We build assembly stations to order for car plants, one customer at a time. For the next line we need an overhead, hand-guided nutrunner that tightens all the bolts of a wheel together, about six a year.

1. It tightens every bolt at once to 150 N m. Bolts are M12 with a 17 mm hexagon, on a 98 mm circle, four or five to a wheel. Both kinds of wheel come mixed.
2. The operator changes between the two kinds in under 3 s, without tools and with no finger at risk.
3. Up to 20 turns of run-down and the tightening take at most 5 s. One wheel comes each minute, over two shifts.
4. Wheels arrive at any angle of rotation and up to 8° off straight. Bolts started by hand stand out unevenly by up to 30 mm.
5. One person moves it with no more than 80 N: 3.5 m along the moving line, 0.8 m across it, and 450 mm vertically. Wheel centres pass 900 to 1,250 mm above the floor.
6. It hangs from four 100 x 100 mm steel beams that cross the line every 1,510 mm, undersides 3,110 mm above the floor. It weighs at most 550 kg and takes up no more than 7 m of line.
7. The operator feels no kick from the tightening. The grips that turn the tool withstand a 200 N pull.
8. The hall has 400 V three-phase and air at 5.5 bar. We supply the floor cabinet with drives and controller.
9. An emergency stop within reach removes all torque. If a supply line breaks, the tool drops no more than 100 mm.
10. Any tightening drive can be replaced on site with the tool still hanging.

**Design reasoning**

**Where 600 N m goes**

Four bolts at 150 N m each put 600 N m back into the tool, and five put 750 N m. I could carry that up a stiff column to the crane, but then every bit of play becomes a kick at the handles. So I let the head roll freely about its own axis, and the reaction closes through the bolts: 150 N m / 0.049 m = 3.1 kN sideways on each socket. That force sizes the nose.

The free roll also serves wheels that arrive at any angle. A four-hole wheel repeats every 90°, so ±45° is enough. I give ±50° between rubber stops.

With a socket fully out, the side force acts about 153 mm ahead of the front needle bearing. The 25 mm slider sees 3.1 kN x 153 mm = 474 N m, or 309 MPa. I make it of case-hardened 16MnCr5, so its journal can be the needles' race. The bearings stand 76 mm apart and take about 9 and 6 kN. The 40 mm sleeve round them reaches about 220 MPa, in 42CrMo4.

Each slider floats 50 mm on a coil spring, which covers bolts standing 30 mm uneven. The spring pushes with 19 N when out and 52 N when fully back (0.67 N/mm, 138 mm free, 110 and 60 mm long).

**Four holes and five on one circle**

Fixed sockets for both patterns are impossible. The upper positions differ by 9°, which is under 8 mm on this circle, and a socket is 36 mm across. An exchangeable head needs tools and more than 3 s. The spindles must move.

Separate slides would each have to hold the overhung side force. Instead, four spindles sit in arms that swing on one hinge shaft on the head's axis. About that axis the side force (3.1 kN x 49 mm) cancels the spindle's own 150 N m, so the mechanism that sets the angle carries little. Each arm has two bushed knuckles 68 mm apart. The worst takes 17 kN if nothing else helps, or 51 MPa on a 28 x 12 mm bush. Opposite arms lie side by side on the shaft, so with four bolts their loads nearly cancel there.

The fifth spindle rides on a cam plate. As the plate rises 40 mm it brings that spindle from 89 to 49 mm radius, and its four slots swing the arms from 90° to 72° spacing. Eccentric posts set both end positions. For four-hole wheels a fork draws the fifth socket back by 48 mm. Its twin cylinder pulls with 188 N at 4 bar against a spring of about 51 N.

Two 32 mm cylinders lift the cam plate with 380 + 276 = 656 N, one at full pressure and one at 4 bar. That would hurt a finger in the open slots of the face. Carriage and fork therefore move only while both hands hold a button, one on the pendant and one beside the fixed grip. Holding valves keep the carriage up when air is lost.

**Spindles**

I buy the spindles: 1.5 kW at 16,000 rpm through 40:1, with a torque transducer. At 85 % efficiency that is 30 N m continuous at 400 rpm, and 16 A instead of 3 A gives 162 N m. Twenty turns take 3 s and the peak lasts half a second. Over a one-minute cycle the effective current is about 1.6 A, so heat doesn't call for a larger motor.

**Holding a head that rolls**

The front must stay free for the sockets, and the handlebar turns with the head. Support rollers round the drum would have to run on a shell that opens for service. So a welded saddle reaches back over the drum and holds it from behind in a four-point ring bearing, 260 x 150 x 25 mm. The cables pass through its middle. The same bearing serves as the swivel on top of the column, with ±10° for wheels off straight and a ball detent for the straight position.

The handlebar is 22 x 2.5 mm tube in S355. A pull of 200 N at the end of its 280 mm leg gives 56 N m and 83 MPa.

**Lifting without swinging**

A rope balancer is light, but lets the head swing and tilt. I use two 40 mm shafts in ball bushings, with an air cylinder between them. At the lowest position, 200 N at the head's axis moves it by about 0.8 mm as the shafts bend.

Saddle and head come to roughly 172 kg. An 80 mm bore with a 25 mm rod balances that at 3.7 bar. A 63 mm bore would need 6.4 bar, and the hall has 5.5. The shafts leave 92 mm between them, so the cylinder needs a round barrel of 89 mm. It hangs from a plate on the top flange and lifts out upward through the trolley.

A hose-burst valve sits directly in the port. At 0.4 m/s the cylinder passes about 510 Nl/min, close to the valve's 500. A piloted lock valve above it holds the head whenever its signal goes.

**The crane above**

Bridge and trolley roll by hand; a drive would have to be synchronised with the line. With the trolley at its front end, two carriers take about 140 kg each, against a rating of 250 kg. The 6 m runway gives 4.16 m of travel; the rest holds the bridge, its buffers and the stored cable loops. An air brake parks the trolley. The bridge has none, because it must follow the car. A sensor half a metre before its last stop ends the cycle and stops the line. If that sensor alone stood guard and failed, the car would drag the head on with the operator beside it. So a limit switch with positively opening contacts follows 250 mm before the last stop, for the line's emergency-stop circuit. A 590 mm cam on the bridge lifts its roller and holds it up as far as the buffers.

Spindle cables, a control cable and an air hose hang in loops from two cable trolleys and drop beside the column. An earth wire links rails, trolley, column, saddle and drum, since polyamide wheels don't conduct.

**Making six a year**

At six a year I allow drilling and notching jigs, but no dies for single pieces. Runways and bridge share one extruded 6063 profile. Plates are laser-cut, arms milled from solid, and trolley, column and saddle welded from S235. Welding pulls flat faces out of true, so the ring bearings' seats are turned afterwards. The collar and bushing carrier, which hold the guide bushings, are turned and bored from aluminium billets. The cage's end plates are 7075 to save weight.

The runways go up first, then bridge, trolley and column. The head is built on its front plate: guides, cam plate, arms, spindles, then spider, rear plate and shell. Joined to the saddle, it is bolted under the shafts' foot plate, and the handlebar follows. For service, the two half shells come off, the shell rings slide aside on the tie bars, and a spindle lifts out between the spider's spokes.

**Check against the brief**

1. Torque: 162 N m by calculation against 150. The margin is only 8 %, so this is to be tested when each spindle is calibrated.
2. Pattern change: 2 s at the set speeds of 50 and 40 mm/s; to be tested at every roll angle. Two-hand control keeps the operator's fingers out, but not a bystander's, so that target is only partly met. Before release, protective sensing all round the noses must stop carriage and fork when anyone reaches in, through valves that shut in the air on both sides of each piston, since air trapped on the lifting side alone would drive the carriage on. The sensing field follows from their stopping time, still to be measured.
3. Cycle: met, 3.5 s against 5 s. At one wheel a minute, two eight-hour shifts load the sliders, sleeves and hinge shaft 960 times a day. Their fatigue life isn't shown; it has to be worked out before release, notches included.
4. Angles and float: met, with ±50° roll for ±45°, ±10° swivel for 8° and 50 mm float for 30 mm.
5. Travel: met, with 4.16 m (about 3.6 m up to the sensor that stops the line), 0.94 m and 450 mm against 3.5 m, 0.8 m and 450 mm; the axis covers 860 to 1,310 mm above the floor, where 900 to 1,250 mm is asked. Push: about 45 N along the line at an assumed rolling resistance of 1.5 %; to be tested, as is the vertical push. Pressing five sockets back by 30 mm on their bolts takes more, about 5 x 39 = 195 N, which misses the 80 N. Before release, softer float springs must bring each socket down to (80 - 45) / 5 = 7 N at that point; whether this still pushes it out past its seal, and keeps it on its bolt during run-down, has to be tested.
6. Fit: met, the hangers clamp the given beams and the runways take 6 m of the 7 m allowed. Mass: budgeted at 425 kg, though the pieces add up nearer 470, with 550 allowed; to be weighed.
7. Kick: as the noses bend and their play is taken up, the head winds on, and the handlebar with it. The stops leave 5° for this at the worst wheel angle. How far the grips really move must be worked out before release, then tested. Grips: 83 MPa at the root of the leg; brackets and welds to be tested.
8. Supply: met, 400 V and 5.5 bar.
9. Emergency stop: the button is on the pendant, within half a metre of the fixed grip. Its two channels run to the cabinet's safety relay, which has to cut all five drives and lock the lift; to be tested with that cabinet. Drop: about 70 mm expected; to be tested.
10. Drive replacement: the way out is provided; to be tried on the first head.

Three weak spots remain. If the sensor at the end of the line fails, the line has 250 mm to stop in, from the limit switch to the buffers; this is to be tested once the switch is wired into the line's emergency-stop circuit. The five-bolt pattern is top-heavy, so a spring pulls the head toward the middle; with four bolts that spring adds to the head's own weight, and rolling it takes up to an estimated 13 N m. With the fork out, only about 70 mm of nose stands ahead of its screw heads, less whatever the float takes up, so deeply dished five-hole wheels must be tried. The model doesn't yet show the changes due before release: it still has the 0.67 N/mm float springs, and it lacks the protective sensing round the noses and the valves that shut in the air on both sides of each piston.

design.py (build123d, millimetres) builds the pieces and their assembly, and ends with product, the parts list, where each made piece names the folder of its shop programs. Part 1 of 5:

FILE: design.py
"""Overhead wheel-bolt tightener with 4 + 1 spindles: light crane, air-balanced column and rolling head."""
from functools import cache
from math import asin, atan2, cos, degrees, radians, sin, sqrt, tan

from build123d import *


# ---------------------------------------------------------------- sizes
# Heights count from the drum's underside, which hangs about a metre above the shop floor
# Rail profile, shared by runways and bridge; heights from its underside
RAIL_W, RAIL_H, RAIL_FOOT_W, RAIL_WALL = 66, 120, 54, 4
RAIL_KNEE, RAIL_HIP = 14, 36
RAIL_SLOT, RAIL_LIP, RAIL_CHAMBER_H = 16, 8, 78  # wheel chamber
TEE_OPEN, TEE_W, TEE_LIP, TEE_H = 11, 23, 4, 13  # slot for the hangers
SLOT_NUT, SLOT_PITCH = (90, 22, 12), 56
STOP_L, STOP_W, STOP_H = 40, 45, 50
STOP_SCREW_X, STOP_SCREW_Y, CAP_SCREW_Y, CAP_SCREW_Z, BUFFER_Z = 28, 15.5, 14, 26, 42
BUFFER_D, BUFFER_L, CAP_T = 40, 80, 4  # two buffers stop the trolley from 0.5 m/s with 1 kN on the head
TRAVEL_STOP, TRAVEL_STOP_Z, TRAVEL_STOP_PITCH = (50, RAIL_W - 2 * RAIL_WALL - 0.4, 35), 56, 26  # stands high in the chamber; the cable trolleys pass under it
RAIL_EARTH = (10, 16)  # each rail's earth screw, from its end and its middle

# Runways along y
RUNWAY_X, RUNWAY_Z = (-470, 790), 1935
RUNWAY_Y, RUNWAY_L = -2980, 6000  # both ends
HANGER_FIRST, HANGER_PITCH, HANGERS = -1845, 1510, 4
HANGER_PLATE, HANGER_RODS, HANGER_ROD_L = (240, 180, 10), (200, 140), 360
STEEL_Z, STEEL_H = 2145, 100  # the building's beam, which the hangers clamp
FESTOON_L, FESTOON_DROP, FESTOONS, FESTOON_GAP = 320, 75, 2, 60  # cable trolleys; the gap is left to the bridge at its buffer
FESTOON_R, FESTOON_WRAP, FESTOON_SLACK = 132, 60, 1.1  # the bundle bends at three diameters over each saddle
CONNECTOR, CONNECTOR_NECK, CONNECTOR_DROP, CONNECTOR_SCREWS = (80, 110, 60), 20, 95, (60, 90)
COUPLING_DROP, COUPLING_L = 172, 36
ZONE_SENSOR, ZONE_BACK, ZONE_SCREWS, ZONE_SCREW_Z = (40, 70, 18), 750, 24, 44  # on the rear runway, half a metre before the bridge's last stop
LIMIT_SWITCH, LIMIT_BACK, LIMIT_SCREWS, LIMIT_SCREW_Z, LIMIT_SINK, LIMIT_ROLLER = (40, 64, 40), 500, 26, 50, 5, (16, 8)  # on the same rail, 250 before the last stop

# Carriers
CARRIER_L, CARRIER_T, CARRIER_DROP, CARRIER_TOP, WHEELBASE = 250, 12, 45, 66, 166
LOAD_WHEEL, REACTION_WHEEL, AXLE_D, WHEEL_PLAY = (48, 14), (40, 20), 12, 0.3
SIDE_ROLLER, SIDE_ROLLER_PITCH = (RAIL_SLOT - 2 * WHEEL_PLAY, RAIL_LIP - 1), 226  # left off on the rear runway, where the bridge floats 2 each way
YOKE, YOKE_DROP, YOKE_SCREWS = (110, 80, 12), 35, (90, 50)

# Bridge along x
BRIDGE_X, BRIDGE_L, BRIDGE_Z, BRIDGE_GAUGE = -840, 1900, 1735, 530
BRIDGE_STOP = 65  # the rear travel stop, from the rail's end
HOME_FLAG = (75, RAIL_FOOT_W, 3)
TRUCK = (100, BRIDGE_GAUGE + RAIL_W, 10)  # ties the two rails under each runway
BLOCK = (TRUCK[0], 60, RUNWAY_Z - YOKE_DROP - BRIDGE_Z - RAIL_H - TRUCK[2])
LIMIT_CAM, LIMIT_RAMP, LIMIT_CAM_SCREWS = (BRIDGE_GAUGE + BLOCK[1], 49, 8), (35, 20), (36, 17)  # passes 7 under the zone sensor
GROOVE_PLAY = 0.4
RING_BORE, RING_D, RING_T, RING_DROP = 52, 70, 10, 15  # the eye that carries the cable bundle
RING_INBOARD, RING_ARM = 65, 30  # the bundle passes beside the home sensor when the trolley runs into its buffers

# Trolley
BEAM, BEAM_WALL, BEAM_L, CARRIER_X, CROSS_X = 40, 5, 600, 196, 120
BEAM_Z = BRIDGE_Z - CARRIER_DROP - BEAM / 2
BEAM_SIDE = (BRIDGE_GAUGE + BEAM) / 2
TROLLEY_PLATE, TROLLEY_BORE = (280, 340, 15), 140
CLAMP_PLATE, ROPE_DROP = (120, 80, 8), 120  # the safety ropes hang this far under the rail
POST, POST_WALL, POST_L, POST_X, POST_HOLES = 30, 3, 205, 80, (20, 180)
POST_Z = BEAM_Z + BEAM / 2 - POST_L
PANEL, PANEL_Z = (195, 325, 5), 1535
BALANCER_AT, PILOT_AT, VALVES_AT, PANEL_SCREW_PITCH = (0, 85), (-60, -110), (48, -102), 30
SILENCER_Y, SILENCER_L, SOLENOID_X = (34, -32), 105, (-20, 10)
BRAKE_X, BRAKE_Z, BRAKE_FOOT_L, BRAKE_ARM_L, BRAKE_HOLES, BRAKE_GAP = 390, 1805, 120, 150, (90, 130), 3
BRAKE_PLATE, BRAKE_STROKE = (70, 250, 12), 10
SERVICE_Z, SERVICE_Y, SERVICE_OUT, SERVICE_LUG = 1617, 120, 48, 25
SERVICE_STRIP, STRIP_Z, STRIP_PITCH = (30, 140, 6), 1643, 18
FILTER_X, SHUTOFF_X = -32, -88
SENSOR_PLATE_T, SENSOR_SCREWS, SENSOR_AT, JUNCTION_AT = 5, (274, 292), (405, -12), (360, -92)
SLING_X, SLING = 283, (304, -160, 1635)  # the rope's hole in the near beam, and where it carries the bundle

# Four-point ring bearing, shared by swivel and roll
BEARING_D, BEARING_BORE, BEARING_H, OUTER_CIRCLE, INNER_CIRCLE, BEARING_SCREWS = 260, 150, 25, 238, 174, 8
SEAT_H, SEAT_WAY = 2, BEARING_D + 4  # the seats are sunk into their plates after welding, and centre the rings
RUBBER_D, RUBBER_L, PIN_D, ROLL_PIN_D = 25, 12, 12, 16
SWIVEL, SWIVEL_STOP_R = 10, 150
SWIVEL_Z = BEAM_Z - BEAM / 2 - TROLLEY_PLATE[2] + SEAT_H - BEARING_H
# A ball pressed with 70 N into a 90 degree groove keeps the head aimed against 13 N m
DETENT_PLATE, DETENT_GROOVE, DETENT_SCREWS, DETENT_BALL, PLUNGER_L, PLUNGER_GAP = (80, 25, 12), 8, 60, 10, 33, 1
DETENT_Z = BEAM_Z - BEAM / 2 - TROLLEY_PLATE[2] - DETENT_PLATE[2]

# Column
TUBE_D, TUBE_WALL, FLANGE_T = 200, 4, 12
TOP_FLANGE_D, TOP_FLANGE_T = BEARING_D + 10, 15
FLANGE_Z = SWIVEL_Z + SEAT_H - TOP_FLANGE_T
COLLAR_D, COLLAR_H, COLLAR_Z, COLLAR_CIRCLE, COLLAR_SCREWS = 240, 105, 672, 222, 8
COLLAR_TOP = COLLAR_Z + COLLAR_H
TUBE_Z = COLLAR_TOP + FLANGE_T
SPIGOT_D, SPIGOT_H, SPIGOT_PLAY, ROD_WAY = 190, FLANGE_T, 0.1, 44  # the collar is centred in the bored flange, not in the raw tube
SHAFT_D, SHAFT_Y = 40, 66
LOWER_BUSHING, UPPER_BUSHING = (62, 80), (52, 60)  # LME 40 and KH 4060
BUSH_CAP_D, BUSH_CAP_T, BUSH_CAP_CIRCLE, WIPER = 84, 6, 73, (48, 3.5)
PILLAR_D, PILLAR_L, PILLAR_GRID, PILLAR_PILOT, PILLAR_THREAD = 28, 100, 70, (18, 6), 44
BUSH_CARRIER_D = SPIGOT_D - 2  # stands clear of the tube
BUSH_CARRIER_Z = COLLAR_TOP + SPIGOT_H + PILLAR_L
SHAFT_STOP, SHAFT_STOP_PITCH = (76, 36, 8), 20
SHAFT_STOP_GAP = 3  # left when the piston has bottomed in its cushion
LIFT_UP, LIFT_DOWN = 160, 290  # at the top a finger has 29 between the collar and the handle post
CYLINDER_BORE, CYLINDER_D, CYLINDER_SCREWS, CYLINDER_END = 80, 89, 50, 45  # a round barrel, which fits between the shafts
CYLINDER_STROKE, PISTON_H, PISTON_ROD_D, CYLINDER_NOSE = LIFT_UP + LIFT_DOWN, 38, 25, (50, 20)
CYLINDER_L = CYLINDER_STROKE + PISTON_H + 2 * CYLINDER_END
CYLINDER_PORT, PORT_X, FEED_X, FEED_D, TOP_SWITCH_Y = 16.66, 28, 52, 12, -30  # G3/8 ports and top switch, all in the upper cap
CYLINDER_PLATE_D, CYLINDER_PLATE_T, CYLINDER_PLATE_CIRCLE, BURST_VALVE_L = TROLLEY_BORE - 4, 12, 116, 50

# Saddle; heights from the head's axis
HEAD_Z = 185
SADDLE_TOP, SADDLE_T, SADDLE_FRONT, SADDLE_W, RIB = 220, 20, -90, 184, (10, 14)
SADDLE_NOSE_W, SADDLE_CORNER_X = 60, -58  # the front corners are cut back, so that a finger has 25 to the rolling bar and its grip
FOOT_PLATE_X, FOOT_PLATE_T = (-60, 170), 10
FOOT_Z = HEAD_Z + SADDLE_TOP + FOOT_PLATE_T
FOOT_SCREWS, FOOT_DOWELS = (90, 96), ((-45, 0), (85, 0))
SHAFT_FOOT, SHAFT_SOCKET, SHAFT_DOWEL = (50, 50, 48), 30, (17, 17)
SHAFT_FOOT_EDGE, SHAFT_THREAD = 3, 36
SHAFT_Z = FOOT_Z + SHAFT_FOOT[2] - SHAFT_SOCKET
SHAFT_L = BUSH_CARRIER_Z + UPPER_BUSHING[1] + LIFT_DOWN + SHAFT_STOP_GAP - SHAFT_Z
CLEVIS, CLEVIS_GAP, CLEVIS_FLOOR, CLEVIS_PIN_Z, CLEVIS_SCREWS, EYE_L = (64, 45, 60), 26, 8, 36, 45, 77
CHEEK_Y, CHEEK_T, CHEEK_X, DUCT_X, DUCT_TOP, CHEEK_LOW = 100, 10, 155, 174, 295, 140
DUCT_SCREWS_X, LID_SCREWS_Z, GROMMET_X, GROMMET_D = (200, 400), (170, 270), 380, 64
RING_PLATE_T, CABLE_WAY, PILOT_H = 15, 104, 3

# Drum; stations along x
DRUM_D, SKIN_T, DRUM_PLAY = 370, 2, 0.4
PLATE_D = DRUM_D - 2 * SKIN_T - DRUM_PLAY
FACE_X, COVER_T, SHELL_END, REAR_START, REAR_END = -384, 6, 285, 305, 425
PLATE_T, SHELL_RINGS_X, REAR_PLATE_X, REAR_PLATE_T = 15, (-304, -20), 270, 20
FRONT_PLATE_X = FACE_X + COVER_T
CAGE_X = FRONT_PLATE_X + PLATE_T
BEARING_X = REAR_PLATE_X + REAR_PLATE_T
RING_SEAT_X = BEARING_X + BEARING_H
RING_PLATE_X = RING_SEAT_X - SEAT_H
TIE_D, TIE_R, TIES, TIE_THREAD, TIE_BOSS, SHELL_RING_BORE = 22, 168, 5, 28, 30, 346
# The shell is two halves, screwed on along the upper seam and drawn together by three catches at the lower one; angles from the top of the drum
SEAM_ANGLE, SEAM_GAP, SEAM_SCREW, SHELL_SLOT_ANGLE, SHELL_SLOT = 28, 0.3, 12, 214, (42, 8)
CATCH_PITCH, CATCH_W, CATCH_T, CATCH_SCREW_ANGLE, CATCH_SCREWS, CLINCH_D = 290, 26, 1.5, 190, 14, 5.4
CATCHES_X = [(FRONT_PLATE_X + SHELL_END) / 2 + k * CATCH_PITCH for k in (-1, 0, 1)]
SHELL_SCREWS_X = [x + PLATE_T / 2 for x in (FRONT_PLATE_X, *SHELL_RINGS_X, REAR_PLATE_X)]
COVER_OUTER_R, COVER_INNER_R = 170, 90
CENTRE_CAP, CENTRE_CAP_SINK = (22, 34), 8
CONDUIT_X, CONDUIT_ANGLE, CONDUIT_HOLE = 400, -46, 25.5
ROLL, ROLLED = 50, 6  # the range each way, which leaves the drum 5 to wind on at any wheel, and the angle at which the head stands
# The roll spring pulls toward the middle from both sides, which makes up for the five-bolt pattern's top-heaviness:
# that stays within 2 N m, under the bearing's drag, and the four-bolt pattern takes 13 N m at most
ROLL_PIN_R, ANCHOR_R, ANCHOR_ANGLE, ROLL_SPRING_X = 165, 66, 194, 366
ROLL_SPRING_D, ROLL_SPRING_WIRE, HOOK_GROOVE = 30, 2.5, (6, 3)  # the groove's distance from the pin's tip, and its width
ROLL_SPRING_COILS, ROLL_SPRING_FREE = 16, 83  # the free length counts inside the hooks

# Bolt patterns 4 x 98 and 5 x 98; angles from the top of the drum.
# The drum rolls freely, so the reaction closes through the bolts: 150 N m on this circle puts 3.1 kN across each socket.
# Four spindles swing on a hinge shaft on the drum's axis, about which that force and the spindle's reaction cancel; the fifth rides on the cam plate
BOLT_R, FOUR, FIVE, SHIFT = 49, (45, -45, 135, -135), (36, -36, 108, -108), 40
HINGE_D, HINGE_BACK_D, HINGE_SPIGOT, HINGE_THREAD, THRUST_WASHER = 28, 35, (20, 5), 20, (42, 3)
SPINDLE_PLATE_X, SPINDLE_PLATE_T, SPINDLE_PLATE_RIM = -243, 14, 9
SPINDLE_X = SPINDLE_PLATE_X + SPINDLE_PLATE_T
ARM_BOSS, ARM_HUB, ARM_WAIST_R, HINGE_BUSH_D = 53, 44, 14, 32
ARM_LUG, ARM_SCREWS, ARM_DOWEL, ARM_FILLET, ARM_CORNER = (42, 41, 45), (24, 32), (0, 35), 10, 7
KNUCKLE_T, KNUCKLE_PLAY, KNUCKLE_TURNS = 12, 0.3, (0, 2, 3, 1)  # opposite arms lie side by side
KNUCKLE_PITCH = KNUCKLE_T + KNUCKLE_PLAY
ARM_X = CAGE_X + THRUST_WASHER[1] + KNUCKLE_PLAY
ARM_L = SPINDLE_PLATE_X - ARM_X
KNUCKLE_SPAN = ARM_L - KNUCKLE_T - max(KNUCKLE_TURNS) * KNUCKLE_PITCH
HINGE_SHOULDER_X = SPINDLE_PLATE_X + KNUCKLE_PLAY
FIFTH_FOOT, FIFTH_SCREWS = (88, 33), (66, 24)
SPIDER_X, SPIDER_HUB, SPOKE_W, SPOKE_ROOT = -125, 44, 20, (20, -8)
GUIDE_H, GUIDE_BLOCK, GUIDE_SCREWS, GUIDE_THREAD = 40, (84, 48), 35, 8  # HGH25CA block
GUIDE_RAIL, GUIDE_PITCH, GUIDE_SINK = (220, 23, 22), 60, 9  # HGR25 rail
GUIDE_Y, GUIDE_BLOCKS_Z = 119, (-63, 23)
CAM_T, CAM_PIN_AT, CAM_PIN_D, CAM_PLAY, CAM_OVERRUN = 19, (36, 34), 16, 0.1, 2
CAM_X = CAGE_X + GUIDE_H
# Each pattern ends with the cam plate's tabs on two eccentric posts, which are turned to set it within 1.5 each way
CAM_TAB_Z, CAM_TAB_H, STOP_POST, STOP_POST_Y, ECCENTRIC = -28, 12, (16, 55), 153, 1.5
SHIFT_BODY, SHIFT_Y, SHIFT_Z, SHIFT_SCREWS, SHIFT_STROKE = (48, 92, 39), 70, 108, (34, 78), SHIFT + 10
LUG, LUG_TOP, LUG_SCREWS = (16, 36, 30), 10, (20, 30)
SHIFT_ROD_Z = SHIFT_BODY[2] / 2
PARK_Z, PARK_Y, PARK_ROD_D, FORK_T = -155, 25, 10, 8
PARK_BODY, PARK_SCREW_Y = (76, 25, 83), 9
TERMINAL, TERMINAL_AT, TERMINAL_SCREWS = (90, 44, 45), (0, 127), 76

# Spindle noses; stations along x with the socket fully out
SLEEVE_D, SLEEVE_END, SLEEVE_WAY = 40, -491, 42
SLEEVE_BORE, SLEEVE_HEAD, SLEEVE_PRESS, PILOT_SEAT = 30, 43, 0.05, (32, 4)
# Two needle bearings take the side force, 9 and 6 kN, and cost the bolt under 1 N m. Outside diameter and width
NOSE_SEAL, FRONT_BEARING, REAR_BEARING, BEARING_DEPTH, SLEEVE_WEB = (33, 4), (33, 20), (32, 20), 100, (26, 6)
SLIDER_D, SLIDER_PLAY = 25, 0.03
FLOAT, PARKED = 50, 48  # at the end of its stroke the fork stands clear of the collar
STOP_COLLAR, COLLAR_SCREW = (38, 10), (5, 6)
SOCKET_D, SOCKET_L, SOCKET_TIP, SOCKET_HEX = 36, 70, -640, 17
SQUARE, SQUARE_L, SQUARE_ROOT_R, SOCKET_PIN_D = 19.05, 20, 3, 4  # ISO 1174 drive square, 3/4 inch
SHOULDER, SHANK_D, HEX_AF, HEX_L, HEX_X = (28, 22), 15.5, 16, 25, -248
QUILL_D, QUILL_END, FLOAT_SPRING_D, FLOAT_SPRING_WIRE = 25, -253, 25, 2
FLOAT_SPRING_COILS, FLOAT_SPRING_FREE = 20, 138
OFFSET, MOTOR_W, GEAR_L, MOTOR_L, PLUG_END = 45, 56, 240, 210, 400
SPINDLE_SCREWS, SPINDLE_EAR_T = (72, 64), 14  # beside the motor, where a driver reaches them from behind
PRESS, RUNNING, DOWEL_FIT = 0.04, 0.05, 0.02  # holes for pressed dowels are reamed under size; wrapped bushes and drawn cups come over size

# Handlebar
BAR_D, BAR_WALL, BAR_BEND, BAR_ANGLE, BAR_R = 22, 2.5, 45, 20, 278
BAR_KINK_X, BAR_JOINT_X, BAR_CORNER_X, NOTCH_EAR = -268, -243, -110, 8
BAR_BRACKET, BRACKET_FROM, BAR_START_R, BRACKET_SCREWS = (30, 15), 138, 201, (150, 170)
REAR_GRIP_SLOPE, REAR_GRIP_L, FRONT_GRIP_SLOPE, FRONT_GRIP_L = 43, 280, 52, 270
HANDLE_X, HANDLE_Z, HANDLE_KINK_Y, HANDLE_SLOPE, HANDLE_L = 138, 281, -146, 57, 225
HANDLE_POST, HANDLE_POST_Y, HANDLE_SCREWS, HANDLE_SEAT = (30, 40, 68), 20, 20, 30
GRIP_D, GRIP_L = 31, 115
START_X, START_W, START_T, START_FLANGE, START_SLOPE, START_LEG = 75, 60, 4, 36, 50, 170
START_SCREWS, START_BOX, START_BOX_AT, START_BOX_SCREWS = (36, 24), (58, 75, 38), 132, 44

# Pendant
PENDANT, PENDANT_X, PENDANT_Z, LID_H, PENDANT_WALL, PENDANT_PLATE_T = (190, 280, 120), 295, 360, 20, 4, 6
LID_SCREWS, PENDANT_SCREW_X, PENDANT_LOW, PENDANT_HIGH = (144, 236), 50, (-125, -80), 125
BUTTON_PITCH, BUTTON_ROWS, BUTTON_HOLE, LAST_BLANK_X, LEGEND_T = 30, (57, 9, -39, -87), 22.5, 44, 1.5
STOP_BUTTON_Y, REAR_GLANDS_Y, FRONT_GLANDS_Y, WALL_HOLES_Z = 89, (-3, -63), (-101,), 55
BOARD, BOARD_Y, BOARD_SCREWS, BOARD_Z = (150, 180, 1.6), -15, (138, 168), 12
# Sockets that take the same plug have the same pin-out. JST XH: lamps 2 ways, buttons and selectors 3, valve terminal 4, sensors 5.
# JST VH, latched: brake valve 2 ways, lift valve 3, stop button 4
XH_PITCH, XH_H, VH_PITCH, VH_H, VH_SOCKETS = 2.5, 7, 3.96, 11, ("brake valve", "lift valve", "stop")
BOARD_SOCKETS = {"control": (10, -15), "head": (30, -63), "stop": (0, 33), "lift valve": (-50, -56), "brake valve": (-50, -68),
                 "start": (-30, -98), "sensors": (-20, -78)}

# Earth screws on the trolley plate, top flange, ring plate and rear plate
TROLLEY_EARTH, COLUMN_EARTH, SADDLE_EARTH, DRUM_EARTH = (110, -150), (24, -116), (55, 170), (66, 0)
TAG_T, TAG_L, TAG_BARREL = 1, 22, 7
EARTH_D, TOOTHED_WASHER = 4, (11, 6.4, 0.7)
TROLLEY_CLIP, COLUMN_CLIP, SADDLE_CLIP, DRUM_CLIP = (70, -152), (-20, -114), (75, 30), (55, -45)  # either side of the swivel and the roll
CLIP_REACH, CLIP_W, CLIP_T = 11, 12, 1.5

# Cable bundle
BUNDLE_PITCH, BUNDLE_D, BUNDLE_BEND, FITTING_L = 16.4, 44, 60, 10

# ISO threads and heads
PITCH = {3: 0.5, 4: 0.7, 5: 0.8, 6: 1, 8: 1.25, 10: 1.5, 12: 1.75, 16: 2}
CORE = {3: 2.5, 4: 3.3, 5: 4.2, 6: 5, 8: 6.8, 10: 8.5, 12: 10.2, 16: 14}
CLEAR = {3: 3.4, 4: 4.5, 5: 5.5, 6: 6.6, 8: 9, 10: 11, 12: 13.5, 16: 17.5}
HEAD = {3: 5.5, 4: 7, 5: 8.5, 6: 10, 8: 13, 10: 16, 12: 18, 16: 24}
KEY = {3: 2.5, 4: 3, 5: 4, 6: 5, 8: 6, 10: 8, 12: 10, 16: 14}
SUNK = 2.24  # a countersunk head's diameter, in thread diameters
LEAD_IN = 0.5
EDGE_BREAK = 0.3  # on cut edges that a hand meets: small pieces are tumbled, large ones in aluminium chamfered on the mill, in steel brushed by hand

# ---------------------------------------------------------------- helpers
X, Y, Z = Vector(1, 0, 0), Vector(0, 1, 0), Vector(0, 0, 1)
UP, DOWN = (Align.CENTER, Align.CENTER, Align.MIN), (Align.CENTER, Align.CENTER, Align.MAX)
CUT, SIDES = Mode.SUBTRACT, (1, -1)


def at(point, out=Z, across=None):
    """A place whose z points along out."""
    return Location(Plane(origin=point, x_dir=across, z_dir=out))


def on(points, z, out=Z):
    """Places at height z over points of the XY plane."""
    return [at((x, y, z), out) for x, y in points]


def polar(r, angle):
    """A point at an angle from +y toward +x."""
    return Vector(r * sin(radians(angle)), r * cos(radians(angle)))


def xy(point):
    return point.X, point.Y


def ring_of(d, count, start=0):
    return [xy(polar(d / 2, start + 360 * k / count)) for k in range(count)]


def grid(dx, dy, x=0, y=0):
    return [(x + i * dx / 2, y + j * dy / 2) for i in SIDES for j in SIDES]


def pair(dx, x=0, y=0):
    return [(x + i * dx / 2, y) for i in SIDES]


def mirrored(half):
    """A closed outline from its right half."""
    return [*half, *[(-x, y) for x, y in reversed(half) if x]]


def hull(points):
    """The convex outline round points."""
    def chain(run):
        out = []
        for p in run:
            while len(out) > 1 and (out[-1][0] - out[-2][0]) * (p[1] - out[-2][1]) <= (out[-1][1] - out[-2][1]) * (p[0] - out[-2][0]):
                out.pop()
            out.append(p)
        return out[:-1]
    return chain(sorted(points)) + chain(sorted(points, reverse=True))


def slot(a, b, width, mode=CUT):
    """Within a sketch: a slot from centre a to centre b."""
    a, b = Vector(a), Vector(b)
    with Locations((a + b) / 2):
        SlotCenterToCenter((b - a).length, width, rotation=degrees(atan2((b - a).Y, (b - a).X)), mode=mode)


def sector(inner, outer, start, end):
    """Within a sketch: part of a ring, between two angles from +y toward +x."""
    with BuildSketch(mode=Mode.PRIVATE) as ring:
        Circle(outer)
        Circle(inner, mode=CUT)
        Polygon((0, 0), *(xy(polar(2 * outer, end + (start - end) * k / 4)) for k in range(5)), align=None, mode=Mode.INTERSECT)
    add(ring.sketch)


def turn(profile, mode=Mode.ADD):
    """Within a part: revolves a profile of (r, z) about z."""
    with BuildSketch(Plane.XZ, mode=Mode.PRIVATE) as section:
        Polygon(*profile, align=None)
    revolve(section.sketch, Axis.Z, mode=mode)


def prism(across_flats, z0, z1, mode=Mode.ADD):
    """Within a part: a hexagon from z0 to z1."""
    with BuildSketch(Plane.XY.offset(z0), mode=Mode.PRIVATE) as section:
        RegularPolygon(across_flats / 2, 6, major_radius=False)
    extrude(section.sketch, z1 - z0, mode=mode)


def block(size, radius, where=(0, 0, 0), mode=Mode.ADD):
    """Within a part: a plate or block with rounded corners, standing on where."""
    with BuildSketch(Plane(origin=where), mode=Mode.PRIVATE) as section:
        RectangleRounded(size[0], size[1], radius)
    extrude(section.sketch, size[2], mode=mode)


def break_outline(plate):
    """Within a part: breaks a flat plate's outline on both faces."""
    chamfer([edge for face in plate.faces().filter_by(Plane.XY) for edge in face.outer_wire().edges()], EDGE_BREAK)


def break_skin(skin):
    """Within a part: breaks the cut edges of a rolled skin, inside and outside."""
    chamfer(skin.edges().filter_by(lambda edge: edge.length > 2 * SKIN_T), EDGE_BREAK)


def boss(places, d, height):
    with Locations(*places):
        Cylinder(d / 2, height, align=UP)


def drill(places, d, depth, lead=0):
    """Within a part: holes that go in against each place's z, with a lead-in if given."""
    with Locations(*places):
        Cylinder(d / 2, depth, align=DOWN, mode=CUT)
        if lead:
            Cone(d / 2, d / 2 + lead, lead, align=DOWN, mode=CUT)


def tap(places, d, depth):
    """Blind threads, drilled three pitches deeper."""
    drill(places, d, depth)
    drill(places, CORE[d], depth + 3 * PITCH[d])


def countersink(places, d, depth):
    drill(places, CLEAR[d], depth, lead=(SUNK * d - CLEAR[d]) / 2)


def bush_profile(d, bore, length, c=LEAD_IN):
    """A plain ring, chamfered outside and inside at both ends."""
    r, i = d / 2, bore / 2
    return [(i + c, 0), (r - c, 0), (r, c), (r, length - c), (r - c, length), (i + c, length), (i, length - c), (i, c)]


def rod_profile(d, length, c=LEAD_IN):
    return [(0, 0), (d / 2 - c, 0), (d / 2, c), (d / 2, length - c), (d / 2 - c, length), (0, length)]


def box_tube(size, wall, length):
    """Within a part: square tube along z."""
    block((size, size, length), 1.5 * wall)
    block((size - 2 * wall, size - 2 * wall, length), 0.5 * wall, mode=CUT)


def bent_tube(points):
    """Within a part: handlebar tube through the corner points."""
    with BuildLine(mode=Mode.PRIVATE) as path:
        FilletPolyline(*points, radius=BAR_BEND)
    with BuildSketch(Plane(origin=points[0], z_dir=points[1] - points[0]), mode=Mode.PRIVATE) as section:
        Circle(BAR_D / 2)
        Circle(BAR_D / 2 - BAR_WALL, mode=CUT)
    sweep(section.sketch, path.wire())


def stop_angle(travel, r, pin):
    """Where a rubber stop stands so that the pin meets it after travel degrees."""
    return travel + 2 * degrees(asin((RUBBER_D + pin) / 4 / r))


# ---------------------------------------------------------------- layout
# In the drum's plates x is the product's y, and y is up. The fifth spindle comes last in each list.
SOCKETS_FOUR = [polar(BOLT_R, a) for a in FOUR] + [polar(BOLT_R + SHIFT, 180)]
SOCKETS_FIVE = [polar(BOLT_R, a) for a in FIVE] + [polar(BOLT_R, 180)]
SPINDLES = [Pos(p) * Rot(0, 0, -a) for p, a in zip(SOCKETS_FOUR, (*FOUR, 180))]
EARS = (1, -1, -1, 1, 1)  # the side of each spindle plate on which its cam pin stands
CAM_PINS = [(place * Pos(s * CAM_PIN_AT[0], CAM_PIN_AT[1])).position for place, s in zip(SPINDLES[:4], EARS)]
CAM_RUNS = [pin.rotate(Axis.Z, a - b) - pin - Y * SHIFT for pin, a, b in zip(CAM_PINS, FOUR, FIVE)]
CAM_SLOTS = [(pin - run.normalized() * CAM_OVERRUN, pin + run + run.normalized() * CAM_OVERRUN) for pin, run in zip(CAM_PINS, CAM_RUNS)]
CAM_RAILS = [at((s * GUIDE_Y, 0, 0), Z, Y) for s in SIDES]
CAM_BLOCKS = [rail * Pos(z, 0) for rail in CAM_RAILS for z in GUIDE_BLOCKS_Z]
GUIDE_HOLES = pair(GUIDE_PITCH) + pair(3 * GUIDE_PITCH)
LUG_HOLES = [(s * SHIFT_Y, LUG_TOP - down) for s in SIDES for down in LUG_SCREWS]
SHIFT_HOLES = [(s * (SHIFT_Y + k * SHIFT_SCREWS[0] / 2), SHIFT_Z + k * SHIFT_SCREWS[1] / 2) for s in SIDES for k in SIDES]
STOP_POSTS = [at((s * STOP_POST_Y, z, 0), Z, X * s) for reach in [(CAM_TAB_H + STOP_POST[0]) / 2] for z in (CAM_TAB_Z - reach, CAM_TAB_Z + SHIFT + reach) for s in SIDES]
SPINDLE_HOLES, ARM_HOLES, FIFTH_HOLES = (pair(dx, y=y) for dx, y in (SPINDLE_SCREWS, ARM_SCREWS, FIFTH_SCREWS))
SEAM_ANGLES = [SEAM_ANGLE - s * SEAM_SCREW for s in SIDES]
CATCH_HOLES_X = [x + s * CATCH_SCREWS / 2 for x in CATCHES_X for s in SIDES]
TIE_HOLES = ring_of(2 * TIE_R, TIES)
COVER_HOLES = ring_of(2 * COVER_OUTER_R, TIES, 180 / TIES) + ring_of(2 * COVER_INNER_R, 4, 45)
BRACKET_HOLES = [xy(polar(r, s * BAR_ANGLE)) for s in SIDES for r in BRACKET_SCREWS]
OUTER_HOLES, INNER_HOLES = (ring_of(d, BEARING_SCREWS, 180 / BEARING_SCREWS) for d in (OUTER_CIRCLE, INNER_CIRCLE))
SWIVEL_RUBBERS = [xy(polar(SWIVEL_STOP_R, s * stop_angle(SWIVEL, SWIVEL_STOP_R, PIN_D))) for s in SIDES]
ROLL_RUBBERS = [xy(polar(ROLL_PIN_R, 180 + s * stop_angle(ROLL, ROLL_PIN_R, ROLL_PIN_D))) for s in SIDES]
SHAFTS = [(0, s * SHAFT_Y) for s in SIDES]
SHAFT_DOWELS = [(s * SHAFT_DOWEL[0], s * (SHAFT_Y + SHAFT_DOWEL[1])) for s in SIDES]
BUSH_CAP_HOLES = ring_of(BUSH_CAP_CIRCLE, 4, 45)
PILLARS, CYLINDER_HOLES, CYLINDER_PLATE_HOLES = grid(PILLAR_GRID, PILLAR_GRID), grid(CYLINDER_SCREWS, CYLINDER_SCREWS), ring_of(CYLINDER_PLATE_CIRCLE, 4, 45)
DETENT_HOLES = pair(DETENT_SCREWS, y=-SWIVEL_STOP_R)
HANDLE_HOLES = [(HANDLE_X, HANDLE_POST_Y + s * HANDLE_SCREWS / 2) for s in SIDES]
START_Y = -SADDLE_W / 2 - 2
START_HOLES = pair(START_SCREWS[0], START_X, START_Y + START_SCREWS[1])
PENDANT_LOW_HOLES = [p for y in PENDANT_LOW for p in pair(2 * PENDANT_SCREW_X, y=y)]
PENDANT_HIGH_HOLES = pair(2 * PENDANT_SCREW_X, y=PENDANT_HIGH)
BUTTONS = [((k - 2) * BUTTON_PITCH, y) for y in BUTTON_ROWS for k in range(5)][:16]
DEVICES = {"Red lamp": (0, 1, 2, 3, 4, 11), "Selector": (5, 13, 14), "Green button": (6, 10), "Amber button": (7, 12, 15), "Blue button": (8,), "White button": (9,)}
DEVICE_WIRES = {k: 3 if "button" in name else 2 for name, numbers in DEVICES.items() for k in numbers}
BOARD_HOLES = grid(*BOARD_SCREWS) + pair(BOARD_SCREWS[0])
BOARD_POSTS = [(x, y + BOARD_Y) for x, y in BOARD_HOLES]
BLANKS = [(x, BUTTON_ROWS[-1]) for x in (-BUTTON_PITCH, 0, LAST_BLANK_X)]
PANEL_UNITS = [p for x, y in (BALANCER_AT, PILOT_AT, VALVES_AT) for p in pair(PANEL_SCREW_PITCH, x, y)]
PANEL_HOLES = [p for z in POST_HOLES for p in pair(2 * POST_X, y=POST_Z + z - PANEL_Z)]
BACK_HOLES = [(0, 15), (0, -15)]
SENSOR_UNITS = [(x + u, y + v) for x, y in (SENSOR_AT, JUNCTION_AT) for u, v in BACK_HOLES]
OUTLET_Y = RUNWAY_Y + CONNECTOR[2] + CONNECTOR_NECK
RUNWAY_STOP = OUTLET_Y - RUNWAY_Y + (FESTOONS + 0.5) * FESTOON_L + FESTOON_GAP - BUFFER_L - TRAVEL_STOP[0]
TRAVEL_STOP_HOLES = [TRAVEL_STOP[0] / 2 + s * TRAVEL_STOP_PITCH / 2 for s in SIDES]
COLLAR_X = SLEEVE_END - FLOAT - STOP_COLLAR[1] - 1
FORK_X = COLLAR_X + PARKED - FORK_T
SQUARE_X = SOCKET_TIP + SOCKET_L
SHOULDER_X = SLEEVE_END + BEARING_DEPTH + SLEEVE_WEB[1]
SPRING_X = SHOULDER_X + SHOULDER[1]


def within(place, points):
    """Points of a placed part, in its parent's plane."""
    return [xy((place * Pos(*p)).position) for p in points]


def rim(angle, z, d=PLATE_D):
    """A place on the rim of a drum plate."""
    return at(polar(d / 2, angle) + Z * z, polar(1, angle))


def bar_point(x, r, side):
    return Vector(x, *xy(polar(r, side * BAR_ANGLE)))


def downhill(slope):
    """Toward the operator and down."""
    return Vector(0, -cos(radians(slope)), -sin(radians(slope)))


BAR_START_X = FACE_X - BAR_BRACKET[1] / 2
BAR_RISE = degrees(atan2(BAR_R - BAR_START_R, BAR_KINK_X - BAR_START_X))
BAR_JOINT, BAR_CORNER = bar_point(BAR_JOINT_X, BAR_R, -1), bar_point(BAR_CORNER_X, BAR_R, -1)
MAIN_BAR = [bar_point(BAR_START_X, BAR_START_R, -1), bar_point(BAR_KINK_X, BAR_R, -1), BAR_CORNER, BAR_CORNER + downhill(REAR_GRIP_SLOPE) * REAR_GRIP_L]
BRACE_KINK = bar_point(BAR_KINK_X, BAR_R, 1)
BRACE_BAR = [bar_point(BAR_START_X, BAR_START_R, 1), BRACE_KINK, BAR_JOINT + (BRACE_KINK - BAR_JOINT).normalized() * NOTCH_EAR]
HANDLE_KINK = Vector(HANDLE_X, HANDLE_KINK_Y, HANDLE_Z)
HANDLE_BAR = [Vector(HANDLE_X, HANDLE_POST_Y - HANDLE_POST[1] / 2 + HANDLE_SEAT, HANDLE_Z), HANDLE_KINK, HANDLE_KINK + downhill(HANDLE_SLOPE) * HANDLE_L]
START_BEND = Pos(0, 0, -START_T) * Rot(START_SLOPE, 0, 0) * Pos(0, 0, START_T)  # the underside of the bracket's sloping leg
ROLL_PIN, ANCHOR = polar(ROLL_PIN_R, 180 + ROLLED), polar(ANCHOR_R, ANCHOR_ANGLE)
ROLL_SPRING_L = (ROLL_PIN - ANCHOR).length - (PIN_D + ROLL_PIN_D) / 2


# ---------------------------------------------------------------- crane
def rail_section():
    """The extrusion's outline, and its one closed void."""
    w, foot, t, floor = RAIL_W / 2, RAIL_FOOT_W / 2, RAIL_WALL, RAIL_H - TEE_LIP - TEE_H
    outline = [(0, floor), (TEE_W / 2, floor), (TEE_W / 2, RAIL_H - TEE_LIP), (TEE_OPEN / 2, RAIL_H - TEE_LIP), (TEE_OPEN / 2, RAIL_H),
               (w - 2, RAIL_H), (w, RAIL_H - 2), (w, RAIL_HIP), (foot, RAIL_KNEE), (foot, 0), (RAIL_SLOT / 2, 0), (RAIL_SLOT / 2, RAIL_LIP),
               (foot - t, RAIL_LIP), (foot - t, RAIL_KNEE), (w - t, RAIL_HIP), (w - t, RAIL_CHAMBER_H), (0, RAIL_CHAMBER_H)]
    void = [(w - t, RAIL_CHAMBER_H + t), (w - t, RAIL_H - t), (TEE_W / 2 + t, RAIL_H - t), (TEE_W / 2 + t, floor - t)]
    return mirrored(outline[1:-1]), mirrored(void)


def rail(length, stops, earth):
    """Within a part: a rail along x, drilled for a stop block at each of stops, and tapped for its earth screw."""
    outline, void = rail_section()
    with BuildSketch(Plane.YZ, mode=Mode.PRIVATE) as section:
        Polygon(*outline, align=None)
        Polygon(*void, align=None, mode=CUT)
    extrude(section.sketch, length)
    drill(on([(x, s * STOP_SCREW_Y) for x in stops for s in SIDES], 0, -Z), CLEAR[6], RAIL_LIP)
    drill(on([earth], 0, -Z), 6, RAIL_LIP)


@cache
def make_runway_rail():
    with BuildPart() as part:
        rail(RUNWAY_L, (STOP_SCREW_X, RUNWAY_L - STOP_SCREW_X), RAIL_EARTH)
        drill([at((RUNWAY_STOP + x, s * RAIL_W / 2, TRAVEL_STOP_Z), Y * s) for x in TRAVEL_STOP_HOLES for s in SIDES], CLEAR[6], RAIL_WALL)
        drill([at((RUNWAY_L - ZONE_BACK + s * ZONE_SCREWS / 2, -RAIL_W / 2, ZONE_SCREW_Z), -Y) for s in SIDES], 4, RAIL_WALL)
        drill([at((RUNWAY_L - LIMIT_BACK + s * LIMIT_SCREWS / 2, -RAIL_W / 2, LIMIT_SCREW_Z), -Y) for s in SIDES], 4, RAIL_WALL)
    return part.part


@cache
def make_bridge_rail():
    with BuildPart() as part:
        rail(BRIDGE_L, (STOP_SCREW_X, BRIDGE_L - BRIDGE_STOP - STOP_SCREW_X, BRIDGE_L - STOP_SCREW_X), (BRIDGE_L - RAIL_EARTH[0], -RAIL_EARTH[1]))
    return part.part


@cache
def make_hanger_plate():
    t = HANGER_PLATE[2]
    with BuildPart() as part:
        block(HANGER_PLATE, 8)
        drill(on(grid(*HANGER_RODS), t), CLEAR[16], t)
        drill(on([(0, s * SLOT_PITCH / 2) for s in SIDES], t), CLEAR[10], t)
    return part.part


@cache
def make_slot_nut():
    with BuildPart() as part:
        Box(*SLOT_NUT, align=DOWN)
        drill(on(pair(SLOT_PITCH), 0), 10, SLOT_NUT[2])
    return part.part


@cache
def make_stop_block():
    """Lies in the wheel chamber; takes the end cap outside and the buffer inside."""
    with BuildPart() as part:
        with Locations((STOP_L / 2, 0, RAIL_LIP)):
            Box(STOP_L, STOP_W, STOP_H, align=UP)
        tap([at((STOP_SCREW_X, s * STOP_SCREW_Y, RAIL_LIP), -Z) for s in SIDES], 6, 15)
        tap([at((0, s * CAP_SCREW_Y, CAP_SCREW_Z), -X) for s in SIDES], 6, 14)
        tap([at((STOP_L, 0, BUFFER_Z), X)], 8, 15)
    return part.part


@cache
def make_travel_stop():
    """Screwed between a runway's walls; its buffer stops the bridge short of the stored cable trolleys."""
    length, width, _ = TRAVEL_STOP
    with BuildPart() as part:
        Box(*TRAVEL_STOP, align=(Align.MIN, Align.CENTER, Align.CENTER))
        tap([at((x, s * width / 2, 0), Y * s) for x in TRAVEL_STOP_HOLES for s in SIDES], 6, 14)
        tap([at((length, 0, 0), X)], 8, 15)
    return part.part


def cap_outline():
    w, foot = RAIL_W / 2, RAIL_FOOT_W / 2
    return [(foot, 0), (foot, RAIL_KNEE), (w, RAIL_HIP), (w, RAIL_H - 2), (w - 2, RAIL_H)]


@cache
def make_end_cap():
    with BuildPart() as part:
        with BuildSketch():
            Polygon(*mirrored(cap_outline()), align=None)
        extrude(amount=CAP_T)
        drill(on(pair(2 * CAP_SCREW_Y, y=CAP_SCREW_Z), CAP_T), CLEAR[6], CAP_T)
    return part.part


@cache
def make_connector_plate():
    """The end cap that hangs down to carry the supply connector and the air coupling."""
    w, low = CONNECTOR[0] / 2 + 5, -COUPLING_DROP - 20
    with BuildPart() as part:
        with BuildSketch():
            Polygon(*mirrored([(w, low), (w, -RAIL_HIP), *cap_outline()]), align=None)
        extrude(amount=CAP_T)
        drill(on(pair(2 * CAP_SCREW_Y, y=CAP_SCREW_Z) + grid(*CONNECTOR_SCREWS, y=-CONNECTOR_DROP), CAP_T), CLEAR[6], CAP_T)
        drill(on([(0, -COUPLING_DROP)], CAP_T), 16.5, CAP_T)
    return part.part


@cache
def make_bundle_eye():
    """Caps the near bridge rail's rear end, and carries the bundle beyond the buffers' stroke."""
    centre = (RING_INBOARD, -RING_DROP)
    with BuildPart() as part:
        with BuildSketch():
            Polygon(*mirrored(cap_outline()), align=None)
            slot((0, CAP_SCREW_Z), centre, RING_ARM, Mode.ADD)
            with Locations(centre):
                Circle(RING_D / 2)
                Circle(RING_BORE / 2, mode=CUT)
        extrude(amount=RING_T)
        drill(on(pair(2 * CAP_SCREW_Y, y=CAP_SCREW_Z), RING_T), CLEAR[6], RING_T)
    return part.part


@cache
def make_home_flag():
    """Lies under the rear travel stop, where the home sensor finds it."""
    length, _, t = HOME_FLAG
    with BuildPart() as part:
        block(HOME_FLAG, 4, (length / 2, 0, 0))
        drill(on([(STOP_SCREW_X, s * STOP_SCREW_Y) for s in SIDES], t), CLEAR[6], t)
    return part.part


@cache
def make_yoke():
    """Lies in a carrier's window: tapped for the trolley, drilled for the bridge."""
    t = YOKE[2]
    with BuildPart() as part:
        block(YOKE, 5)
        drill(on(grid(*YOKE_SCREWS), t), 8, t)
        drill(on([(0, s * SLOT_PITCH / 2) for s in SIDES], t), CLEAR[10], t)
    return part.part


@cache
def make_end_truck():
    """Lies across both bridge rails and holds their gauge."""
    t = TRUCK[2]
    with BuildPart() as part:
        block(TRUCK, 8)
        drill(on(grid(SLOT_PITCH, BRIDGE_GAUGE), t), CLEAR[10], t)
    return part.part


@cache
def make_bridge_block():
    """Sits on the end truck; its groove takes the carrier's foot."""
    with BuildPart() as part:
        Box(*BLOCK, align=UP)
        with Locations((0, 0, BLOCK[2])):
            Box(CARRIER_T + GROOVE_PLAY, BLOCK[1], CARRIER_DROP - YOKE_DROP, align=DOWN, mode=CUT)
        chamfer(part.edges().filter_by(Axis.Y).group_by(Axis.Z)[-1].sort_by(Axis.X)[1:3], LEAD_IN)
        drill(on(pair(SLOT_PITCH), BLOCK[2]), CLEAR[10], BLOCK[2])
        tap([at((BLOCK[0] / 2, y, z), X) for y, z in pair(LIMIT_CAM_SCREWS[0], y=LIMIT_CAM_SCREWS[1])], 6, 14)  # the two under the rear runway carry the limit cam
    return part.part


LIMIT_CAM_HOLES = [p for s in SIDES for p in pair(LIMIT_CAM_SCREWS[0], s * BRIDGE_GAUGE / 2, LIMIT_CAM_SCREWS[1])]


@cache
def make_limit_cam():
    """Joins two bridge blocks on their outside; its ramps lift the limit switch's roller from either side."""
    (length, top, t), (run, drop) = LIMIT_CAM, LIMIT_RAMP
    with BuildPart() as part:
        with BuildSketch():
            Polygon(*mirrored([(length / 2, 0), (length / 2, top - drop), (length / 2 - run, top)]), align=None)
        extrude(amount=t)
        drill(on(LIMIT_CAM_HOLES, t), CLEAR[6], t)
    return part.part


# ---------------------------------------------------------------- trolley
def frame_tube(size, wall, length, holes=(), rope_z=None, open_ends=False):
    """Square tube along z with M5 holes (x, z) in its +y wall, and a hole for a rope in its -x wall; ends that stay open have their edges broken."""
    with BuildPart() as part:
        box_tube(size, wall, length)
        if open_ends:
            chamfer(part.faces().filter_by(Plane.XY).edges(), EDGE_BREAK)
        if holes:
            drill([at((x, size / 2, z), Y) for x, z in holes], 5, wall)
        if rope_z:
            drill([at((-size / 2, 0, rope_z), -X)], 8, wall)
    return part.part


def frame_bar(length, holes):
    """Solid square bar along z with M6 holes at those heights in its +y face."""
    with BuildPart() as part:
        Box(POST, POST, length, align=UP)
        tap([at((0, POST / 2, z), Y) for z in holes], 6, 16)
    return part.part


@cache
def make_near_beam():
    return frame_tube(BEAM, BEAM_WALL, BEAM_L, [(0, BEAM_L / 2 + x) for x in SENSOR_SCREWS], BEAM_L / 2 + SLING_X, open_ends=True)


@cache
def make_far_beam():
    return frame_tube(BEAM, BEAM_WALL, BEAM_L, open_ends=True)


@cache
def make_cross_beam():
    length = BRIDGE_GAUGE - BEAM
    return frame_tube(BEAM, BEAM_WALL, length, grid(STRIP_PITCH, 2 * SERVICE_Y, y=length / 2))


@cache
def make_panel_post():
    return frame_bar(POST_L, POST_HOLES)


@cache
def make_brake_post():
    return frame_tube(POST, POST_WALL, POST_L)


@cache
def make_brake_foot():
    return frame_tube(POST, POST_WALL, BRAKE_FOOT_L)


@cache
def make_brake_arm():
    return frame_bar(BRAKE_ARM_L, BRAKE_HOLES)


@cache
def make_trolley_plate():
    """The swivel bearing's seat is sunk into its underside round a pilot for the inner ring."""
    t, pilot = TROLLEY_PLATE[2], (BEARING_BORE - RUNNING) / 2
    with BuildPart() as part:
        block(TROLLEY_PLATE, 6)
        break_outline(part)
        turn([(pilot - LEAD_IN, 0), (SEAT_WAY / 2, 0), (SEAT_WAY / 2, SEAT_H), (pilot, SEAT_H), (pilot, LEAD_IN)], CUT)
        drill(on([(0, 0)], t), TROLLEY_BORE, t)
        drill(on(INNER_HOLES, t), CLEAR[8], t)
        drill(on(SWIVEL_RUBBERS, t), 8, t)
        drill(on(DETENT_HOLES, t), CLEAR[6], t)
        drill(on([TROLLEY_EARTH, TROLLEY_CLIP], t), 6, t)
    return part.part


@cache
def make_detent_plate():
    """Hardened; the plunger's ball drops into the groove in its underside when the head points along the bridge."""
    _, width, t = DETENT_PLATE
    with BuildPart() as part:
        Box(*DETENT_PLATE, align=UP)
        with BuildSketch(Plane.XZ):
            Polygon(*mirrored([(DETENT_GROOVE / 2, 0), (0, DETENT_GROOVE / 2)]), align=None)
        extrude(amount=width / 2, both=True, mode=CUT)
        drill(on(pair(DETENT_SCREWS), t), 6, t)
    return part.part


@cache
def make_clamp_plate():
    t = CLAMP_PLATE[2]
    with BuildPart() as part:
        block(CLAMP_PLATE, 4)
        drill(on(grid(*YOKE_SCREWS), t), CLEAR[8], t)
    return part.part


@cache
def make_valve_panel():
    t = PANEL[2]
    with BuildPart() as part:
        block(PANEL, 4)
        drill(on(PANEL_HOLES, t), CLEAR[6], t)
        drill(on(PANEL_UNITS, t), CLEAR[5], t)
    return part.part


BRAKE_PLATE_Z = BRAKE_Z + 40 - BRAKE_PLATE[1] / 2
BRAKE_PLATE_HOLES = [(0, POST_Z + POST + z - BRAKE_PLATE_Z) for z in BRAKE_HOLES]


@cache
def make_brake_plate():
    t = BRAKE_PLATE[2]
    with BuildPart() as part:
        block(BRAKE_PLATE, 12)
        drill(on(BRAKE_PLATE_HOLES, t), CLEAR[6], t)
        drill(on([(0, BRAKE_Z - BRAKE_PLATE_Z)], t), 22, t)  # M22 x 1.5
    return part.part


STRIP_HOLES = [(0, BEAM_Z - STRIP_Z + s * STRIP_PITCH / 2) for s in SIDES]


@cache
def make_service_strip():
    t = SERVICE_STRIP[2]
    with BuildPart() as part:
        block(SERVICE_STRIP, 3)
        drill(on(STRIP_HOLES, t), CLEAR[5], t)
        drill(on([(0, SERVICE_Z - SERVICE_LUG - STRIP_Z)], t), 6, t)
    return part.part


@cache
def make_sensor_plate():
    front, rear, top, low, t = 262, 440, 16, -148, SENSOR_PLATE_T
    with BuildPart() as part:
        with BuildSketch() as outline:
            Polygon((front, top), (front, -top), (BEAM_L / 2, -3 * top), (BEAM_L / 2, low), (rear, low), (rear, top), align=None)
            fillet(outline.vertices(), 5)
        extrude(amount=t)
        drill(on([(x, 0) for x in SENSOR_SCREWS], t), CLEAR[5], t)
        drill(on(SENSOR_UNITS, t), CLEAR[5], t)
    return part.part

# ---------------------------------------------------------------- column
@cache
def make_column_tube():
    with BuildPart() as part:
        with BuildSketch():
            Circle(TUBE_D / 2)
            Circle(TUBE_D / 2 - TUBE_WALL, mode=CUT)
        extrude(amount=FLANGE_Z - TUBE_Z)
    return part.part


@cache
def make_top_flange():
    """Its sunk seat takes the bearing's outer ring and the cylinder plate; one ear holds the swivel's stop pin, the other its detent."""
    t, ear = TOP_FLANGE_T, 36
    with BuildPart() as part:
        with BuildSketch():
            Circle(TOP_FLANGE_D / 2)
            SlotCenterToCenter(2 * SWIVEL_STOP_R, ear, rotation=90)
            Circle(CYLINDER_D / 2 + 2, mode=CUT)
            slot((0, 0), (FEED_X, 0), FEED_D + 10)
        extrude(amount=t)
        break_outline(part)
        drill(on([(0, 0)], t), BEARING_D + RUNNING, SEAT_H, LEAD_IN)
        drill(on(OUTER_HOLES, t), CLEAR[8], t)
        drill(on(CYLINDER_PLATE_HOLES, t), 8, t)
        drill(on([COLUMN_EARTH, COLUMN_CLIP], t), 6, t)
        drill(on([(0, SWIVEL_STOP_R)], t), PIN_D - DOWEL_FIT, t, LEAD_IN)
        drill(on([(0, -SWIVEL_STOP_R)], t), 16, t)
    return part.part


@cache
def make_cylinder_plate():
    """The lift cylinder hangs from it, and lifts out with it through the trolley plate. It floats on its screws until the rod is coupled."""
    t = CYLINDER_PLATE_T
    with BuildPart() as part:
        Cylinder(CYLINDER_PLATE_D / 2, t, align=UP)
        drill(on(CYLINDER_PLATE_HOLES, t), CLEAR[8], t)
        drill(on(CYLINDER_HOLES, t), CLEAR[10], t)
        drill(on(pair(2 * PORT_X), t), 27, t)
        drill(on([(0, TOP_SWITCH_Y)], t), 14, t)
    return part.part


@cache
def make_bottom_flange():
    with BuildPart() as part:
        Cylinder(COLLAR_D / 2, FLANGE_T, align=UP)
        drill(on([(0, 0)], 0, -Z), SPIGOT_D, FLANGE_T, LEAD_IN)
        drill(on(ring_of(COLLAR_CIRCLE, COLLAR_SCREWS), FLANGE_T), CLEAR[6], FLANGE_T)
    return part.part


def collar_profile():
    r, s, i, top = COLLAR_D / 2, (SPIGOT_D - SPIGOT_PLAY) / 2, ROD_WAY / 2, COLLAR_H + SPIGOT_H
    return [(i, 0), (r - 2, 0), (r, 2), (r, COLLAR_H), (s, COLLAR_H), (s, top - 1), (s - 1, top), (i, top)]


def pillar_seats(z, out):
    drill(on(PILLARS, z, out), PILLAR_PILOT[0], PILLAR_PILOT[1] + 1, LEAD_IN)


@cache
def make_collar():
    top = COLLAR_H + SPIGOT_H
    with BuildPart() as part:
        turn(collar_profile())
        drill(on(SHAFTS, 0, -Z), *LOWER_BUSHING, LEAD_IN)
        drill(on(SHAFTS, 0, -Z), ROD_WAY, top)
        tap(on([(x + u, y + v) for x, y in SHAFTS for u, v in BUSH_CAP_HOLES], 0, -Z), 5, 13)
        tap(on(ring_of(COLLAR_CIRCLE, COLLAR_SCREWS), COLLAR_H), 6, 16)
        tap(on(PILLARS, top), 12, PILLAR_THREAD)
        pillar_seats(top, Z)
    return part.part


def bushing_cap_profile():
    r, i, seat, t = BUSH_CAP_D / 2, SHAFT_D / 2 + 1, WIPER[0] / 2, BUSH_CAP_T
    return [(i, 0), (r - LEAD_IN, 0), (r, LEAD_IN), (r, t), (seat + LEAD_IN, t), (seat, t - LEAD_IN), (seat, t - WIPER[1]), (i, t - WIPER[1])]


@cache
def make_bushing_cap():
    with BuildPart() as part:
        turn(bushing_cap_profile())
        drill(on(BUSH_CAP_HOLES, BUSH_CAP_T), CLEAR[5], BUSH_CAP_T)
    return part.part


def pillar_profile():
    """A pilot at each end puts the bushing carrier in line with the collar."""
    r, pilot, i, h, c = PILLAR_D / 2, (PILLAR_PILOT[0] - DOWEL_FIT) / 2, CLEAR[12] / 2, PILLAR_PILOT[1], LEAD_IN
    end = [(i, -h), (pilot - c, -h), (pilot, c - h), (pilot, 0), (r, 0)]
    return [*end, *[(x, PILLAR_L - z) for x, z in reversed(end)]]


@cache
def make_pillar():
    with BuildPart() as part:
        turn(pillar_profile())
    return part.part


def bushing_carrier_profile():
    return bush_profile(BUSH_CARRIER_D, ROD_WAY, UPPER_BUSHING[1])


@cache
def make_bushing_carrier():
    """Holds the upper bushings; it stands on the pillars alone."""
    d, h = UPPER_BUSHING
    with BuildPart() as part:
        turn(bushing_carrier_profile())
        drill(on(SHAFTS, 0, -Z), d, h, LEAD_IN)
        drill(on(PILLARS, h), CLEAR[12], h)
        pillar_seats(0, -Z)
    return part.part


def guide_shaft_profile():
    return rod_profile(SHAFT_D, SHAFT_L)


@cache
def make_guide_shaft():
    with BuildPart() as part:
        turn(guide_shaft_profile())
        tap(on([(0, 0)], 0, -Z), 16, SHAFT_THREAD)
        tap(on(pair(SHAFT_STOP_PITCH), SHAFT_L), 8, 15)
    return part.part


@cache
def make_shaft_stop():
    """Keeps the shaft in its bushings when the piston rod is undone."""
    with BuildPart() as part:
        block(SHAFT_STOP, 8)
        drill(on(pair(SHAFT_STOP_PITCH), SHAFT_STOP[2]), CLEAR[8], SHAFT_STOP[2])
    return part.part


@cache
def make_shaft_foot():
    h = SHAFT_FOOT[2]
    with BuildPart() as part:
        Box(*SHAFT_FOOT, align=UP)
        chamfer(part.edges().group_by(Axis.Z)[-1], SHAFT_FOOT_EDGE)
        drill(on([(0, 0)], h), SHAFT_D + RUNNING, SHAFT_SOCKET, LEAD_IN)
        drill(on([(0, 0)], h), CLEAR[16], h)
        drill(on([SHAFT_DOWEL], 0, -Z), 6, 12, LEAD_IN)
    return part.part


@cache
def make_clevis():
    length, _, h = CLEVIS
    with BuildPart() as part:
        Box(*CLEVIS, align=UP)
        with Locations((0, 0, CLEVIS_FLOOR)):
            Box(CLEVIS_GAP, CLEVIS[1], h, align=UP, mode=CUT)
        chamfer(part.edges().filter_by(Axis.Y).group_by(Axis.Z)[-1].sort_by(Axis.X)[1:3], 1)
        drill([at((length / 2, 0, CLEVIS_PIN_Z), X)], 20 - DOWEL_FIT, length, LEAD_IN)
        tap(on(pair(CLEVIS_SCREWS), 0, -Z), 10, 17.5)
    return part.part


@cache
def make_foot_plate():
    (front, rear), t = FOOT_PLATE_X, FOOT_PLATE_T
    with BuildPart() as part:
        block((rear - front, SADDLE_W, t), 4, ((front + rear) / 2, 0, 0))
        drill(on(SHAFTS, t), CLEAR[16], t)
        drill(on(grid(*FOOT_SCREWS), t), CLEAR[12], t)
        drill(on(pair(CLEVIS_SCREWS), t), CLEAR[10], t)
        drill(on(HANDLE_HOLES, t), CLEAR[8], t)
        drill(on(START_HOLES, t), 6, t)
        drill(on(FOOT_DOWELS, 0, -Z), 10 - DOWEL_FIT, t, LEAD_IN)
        drill(on(SHAFT_DOWELS, t), 6 - DOWEL_FIT, t, LEAD_IN)
    return part.part
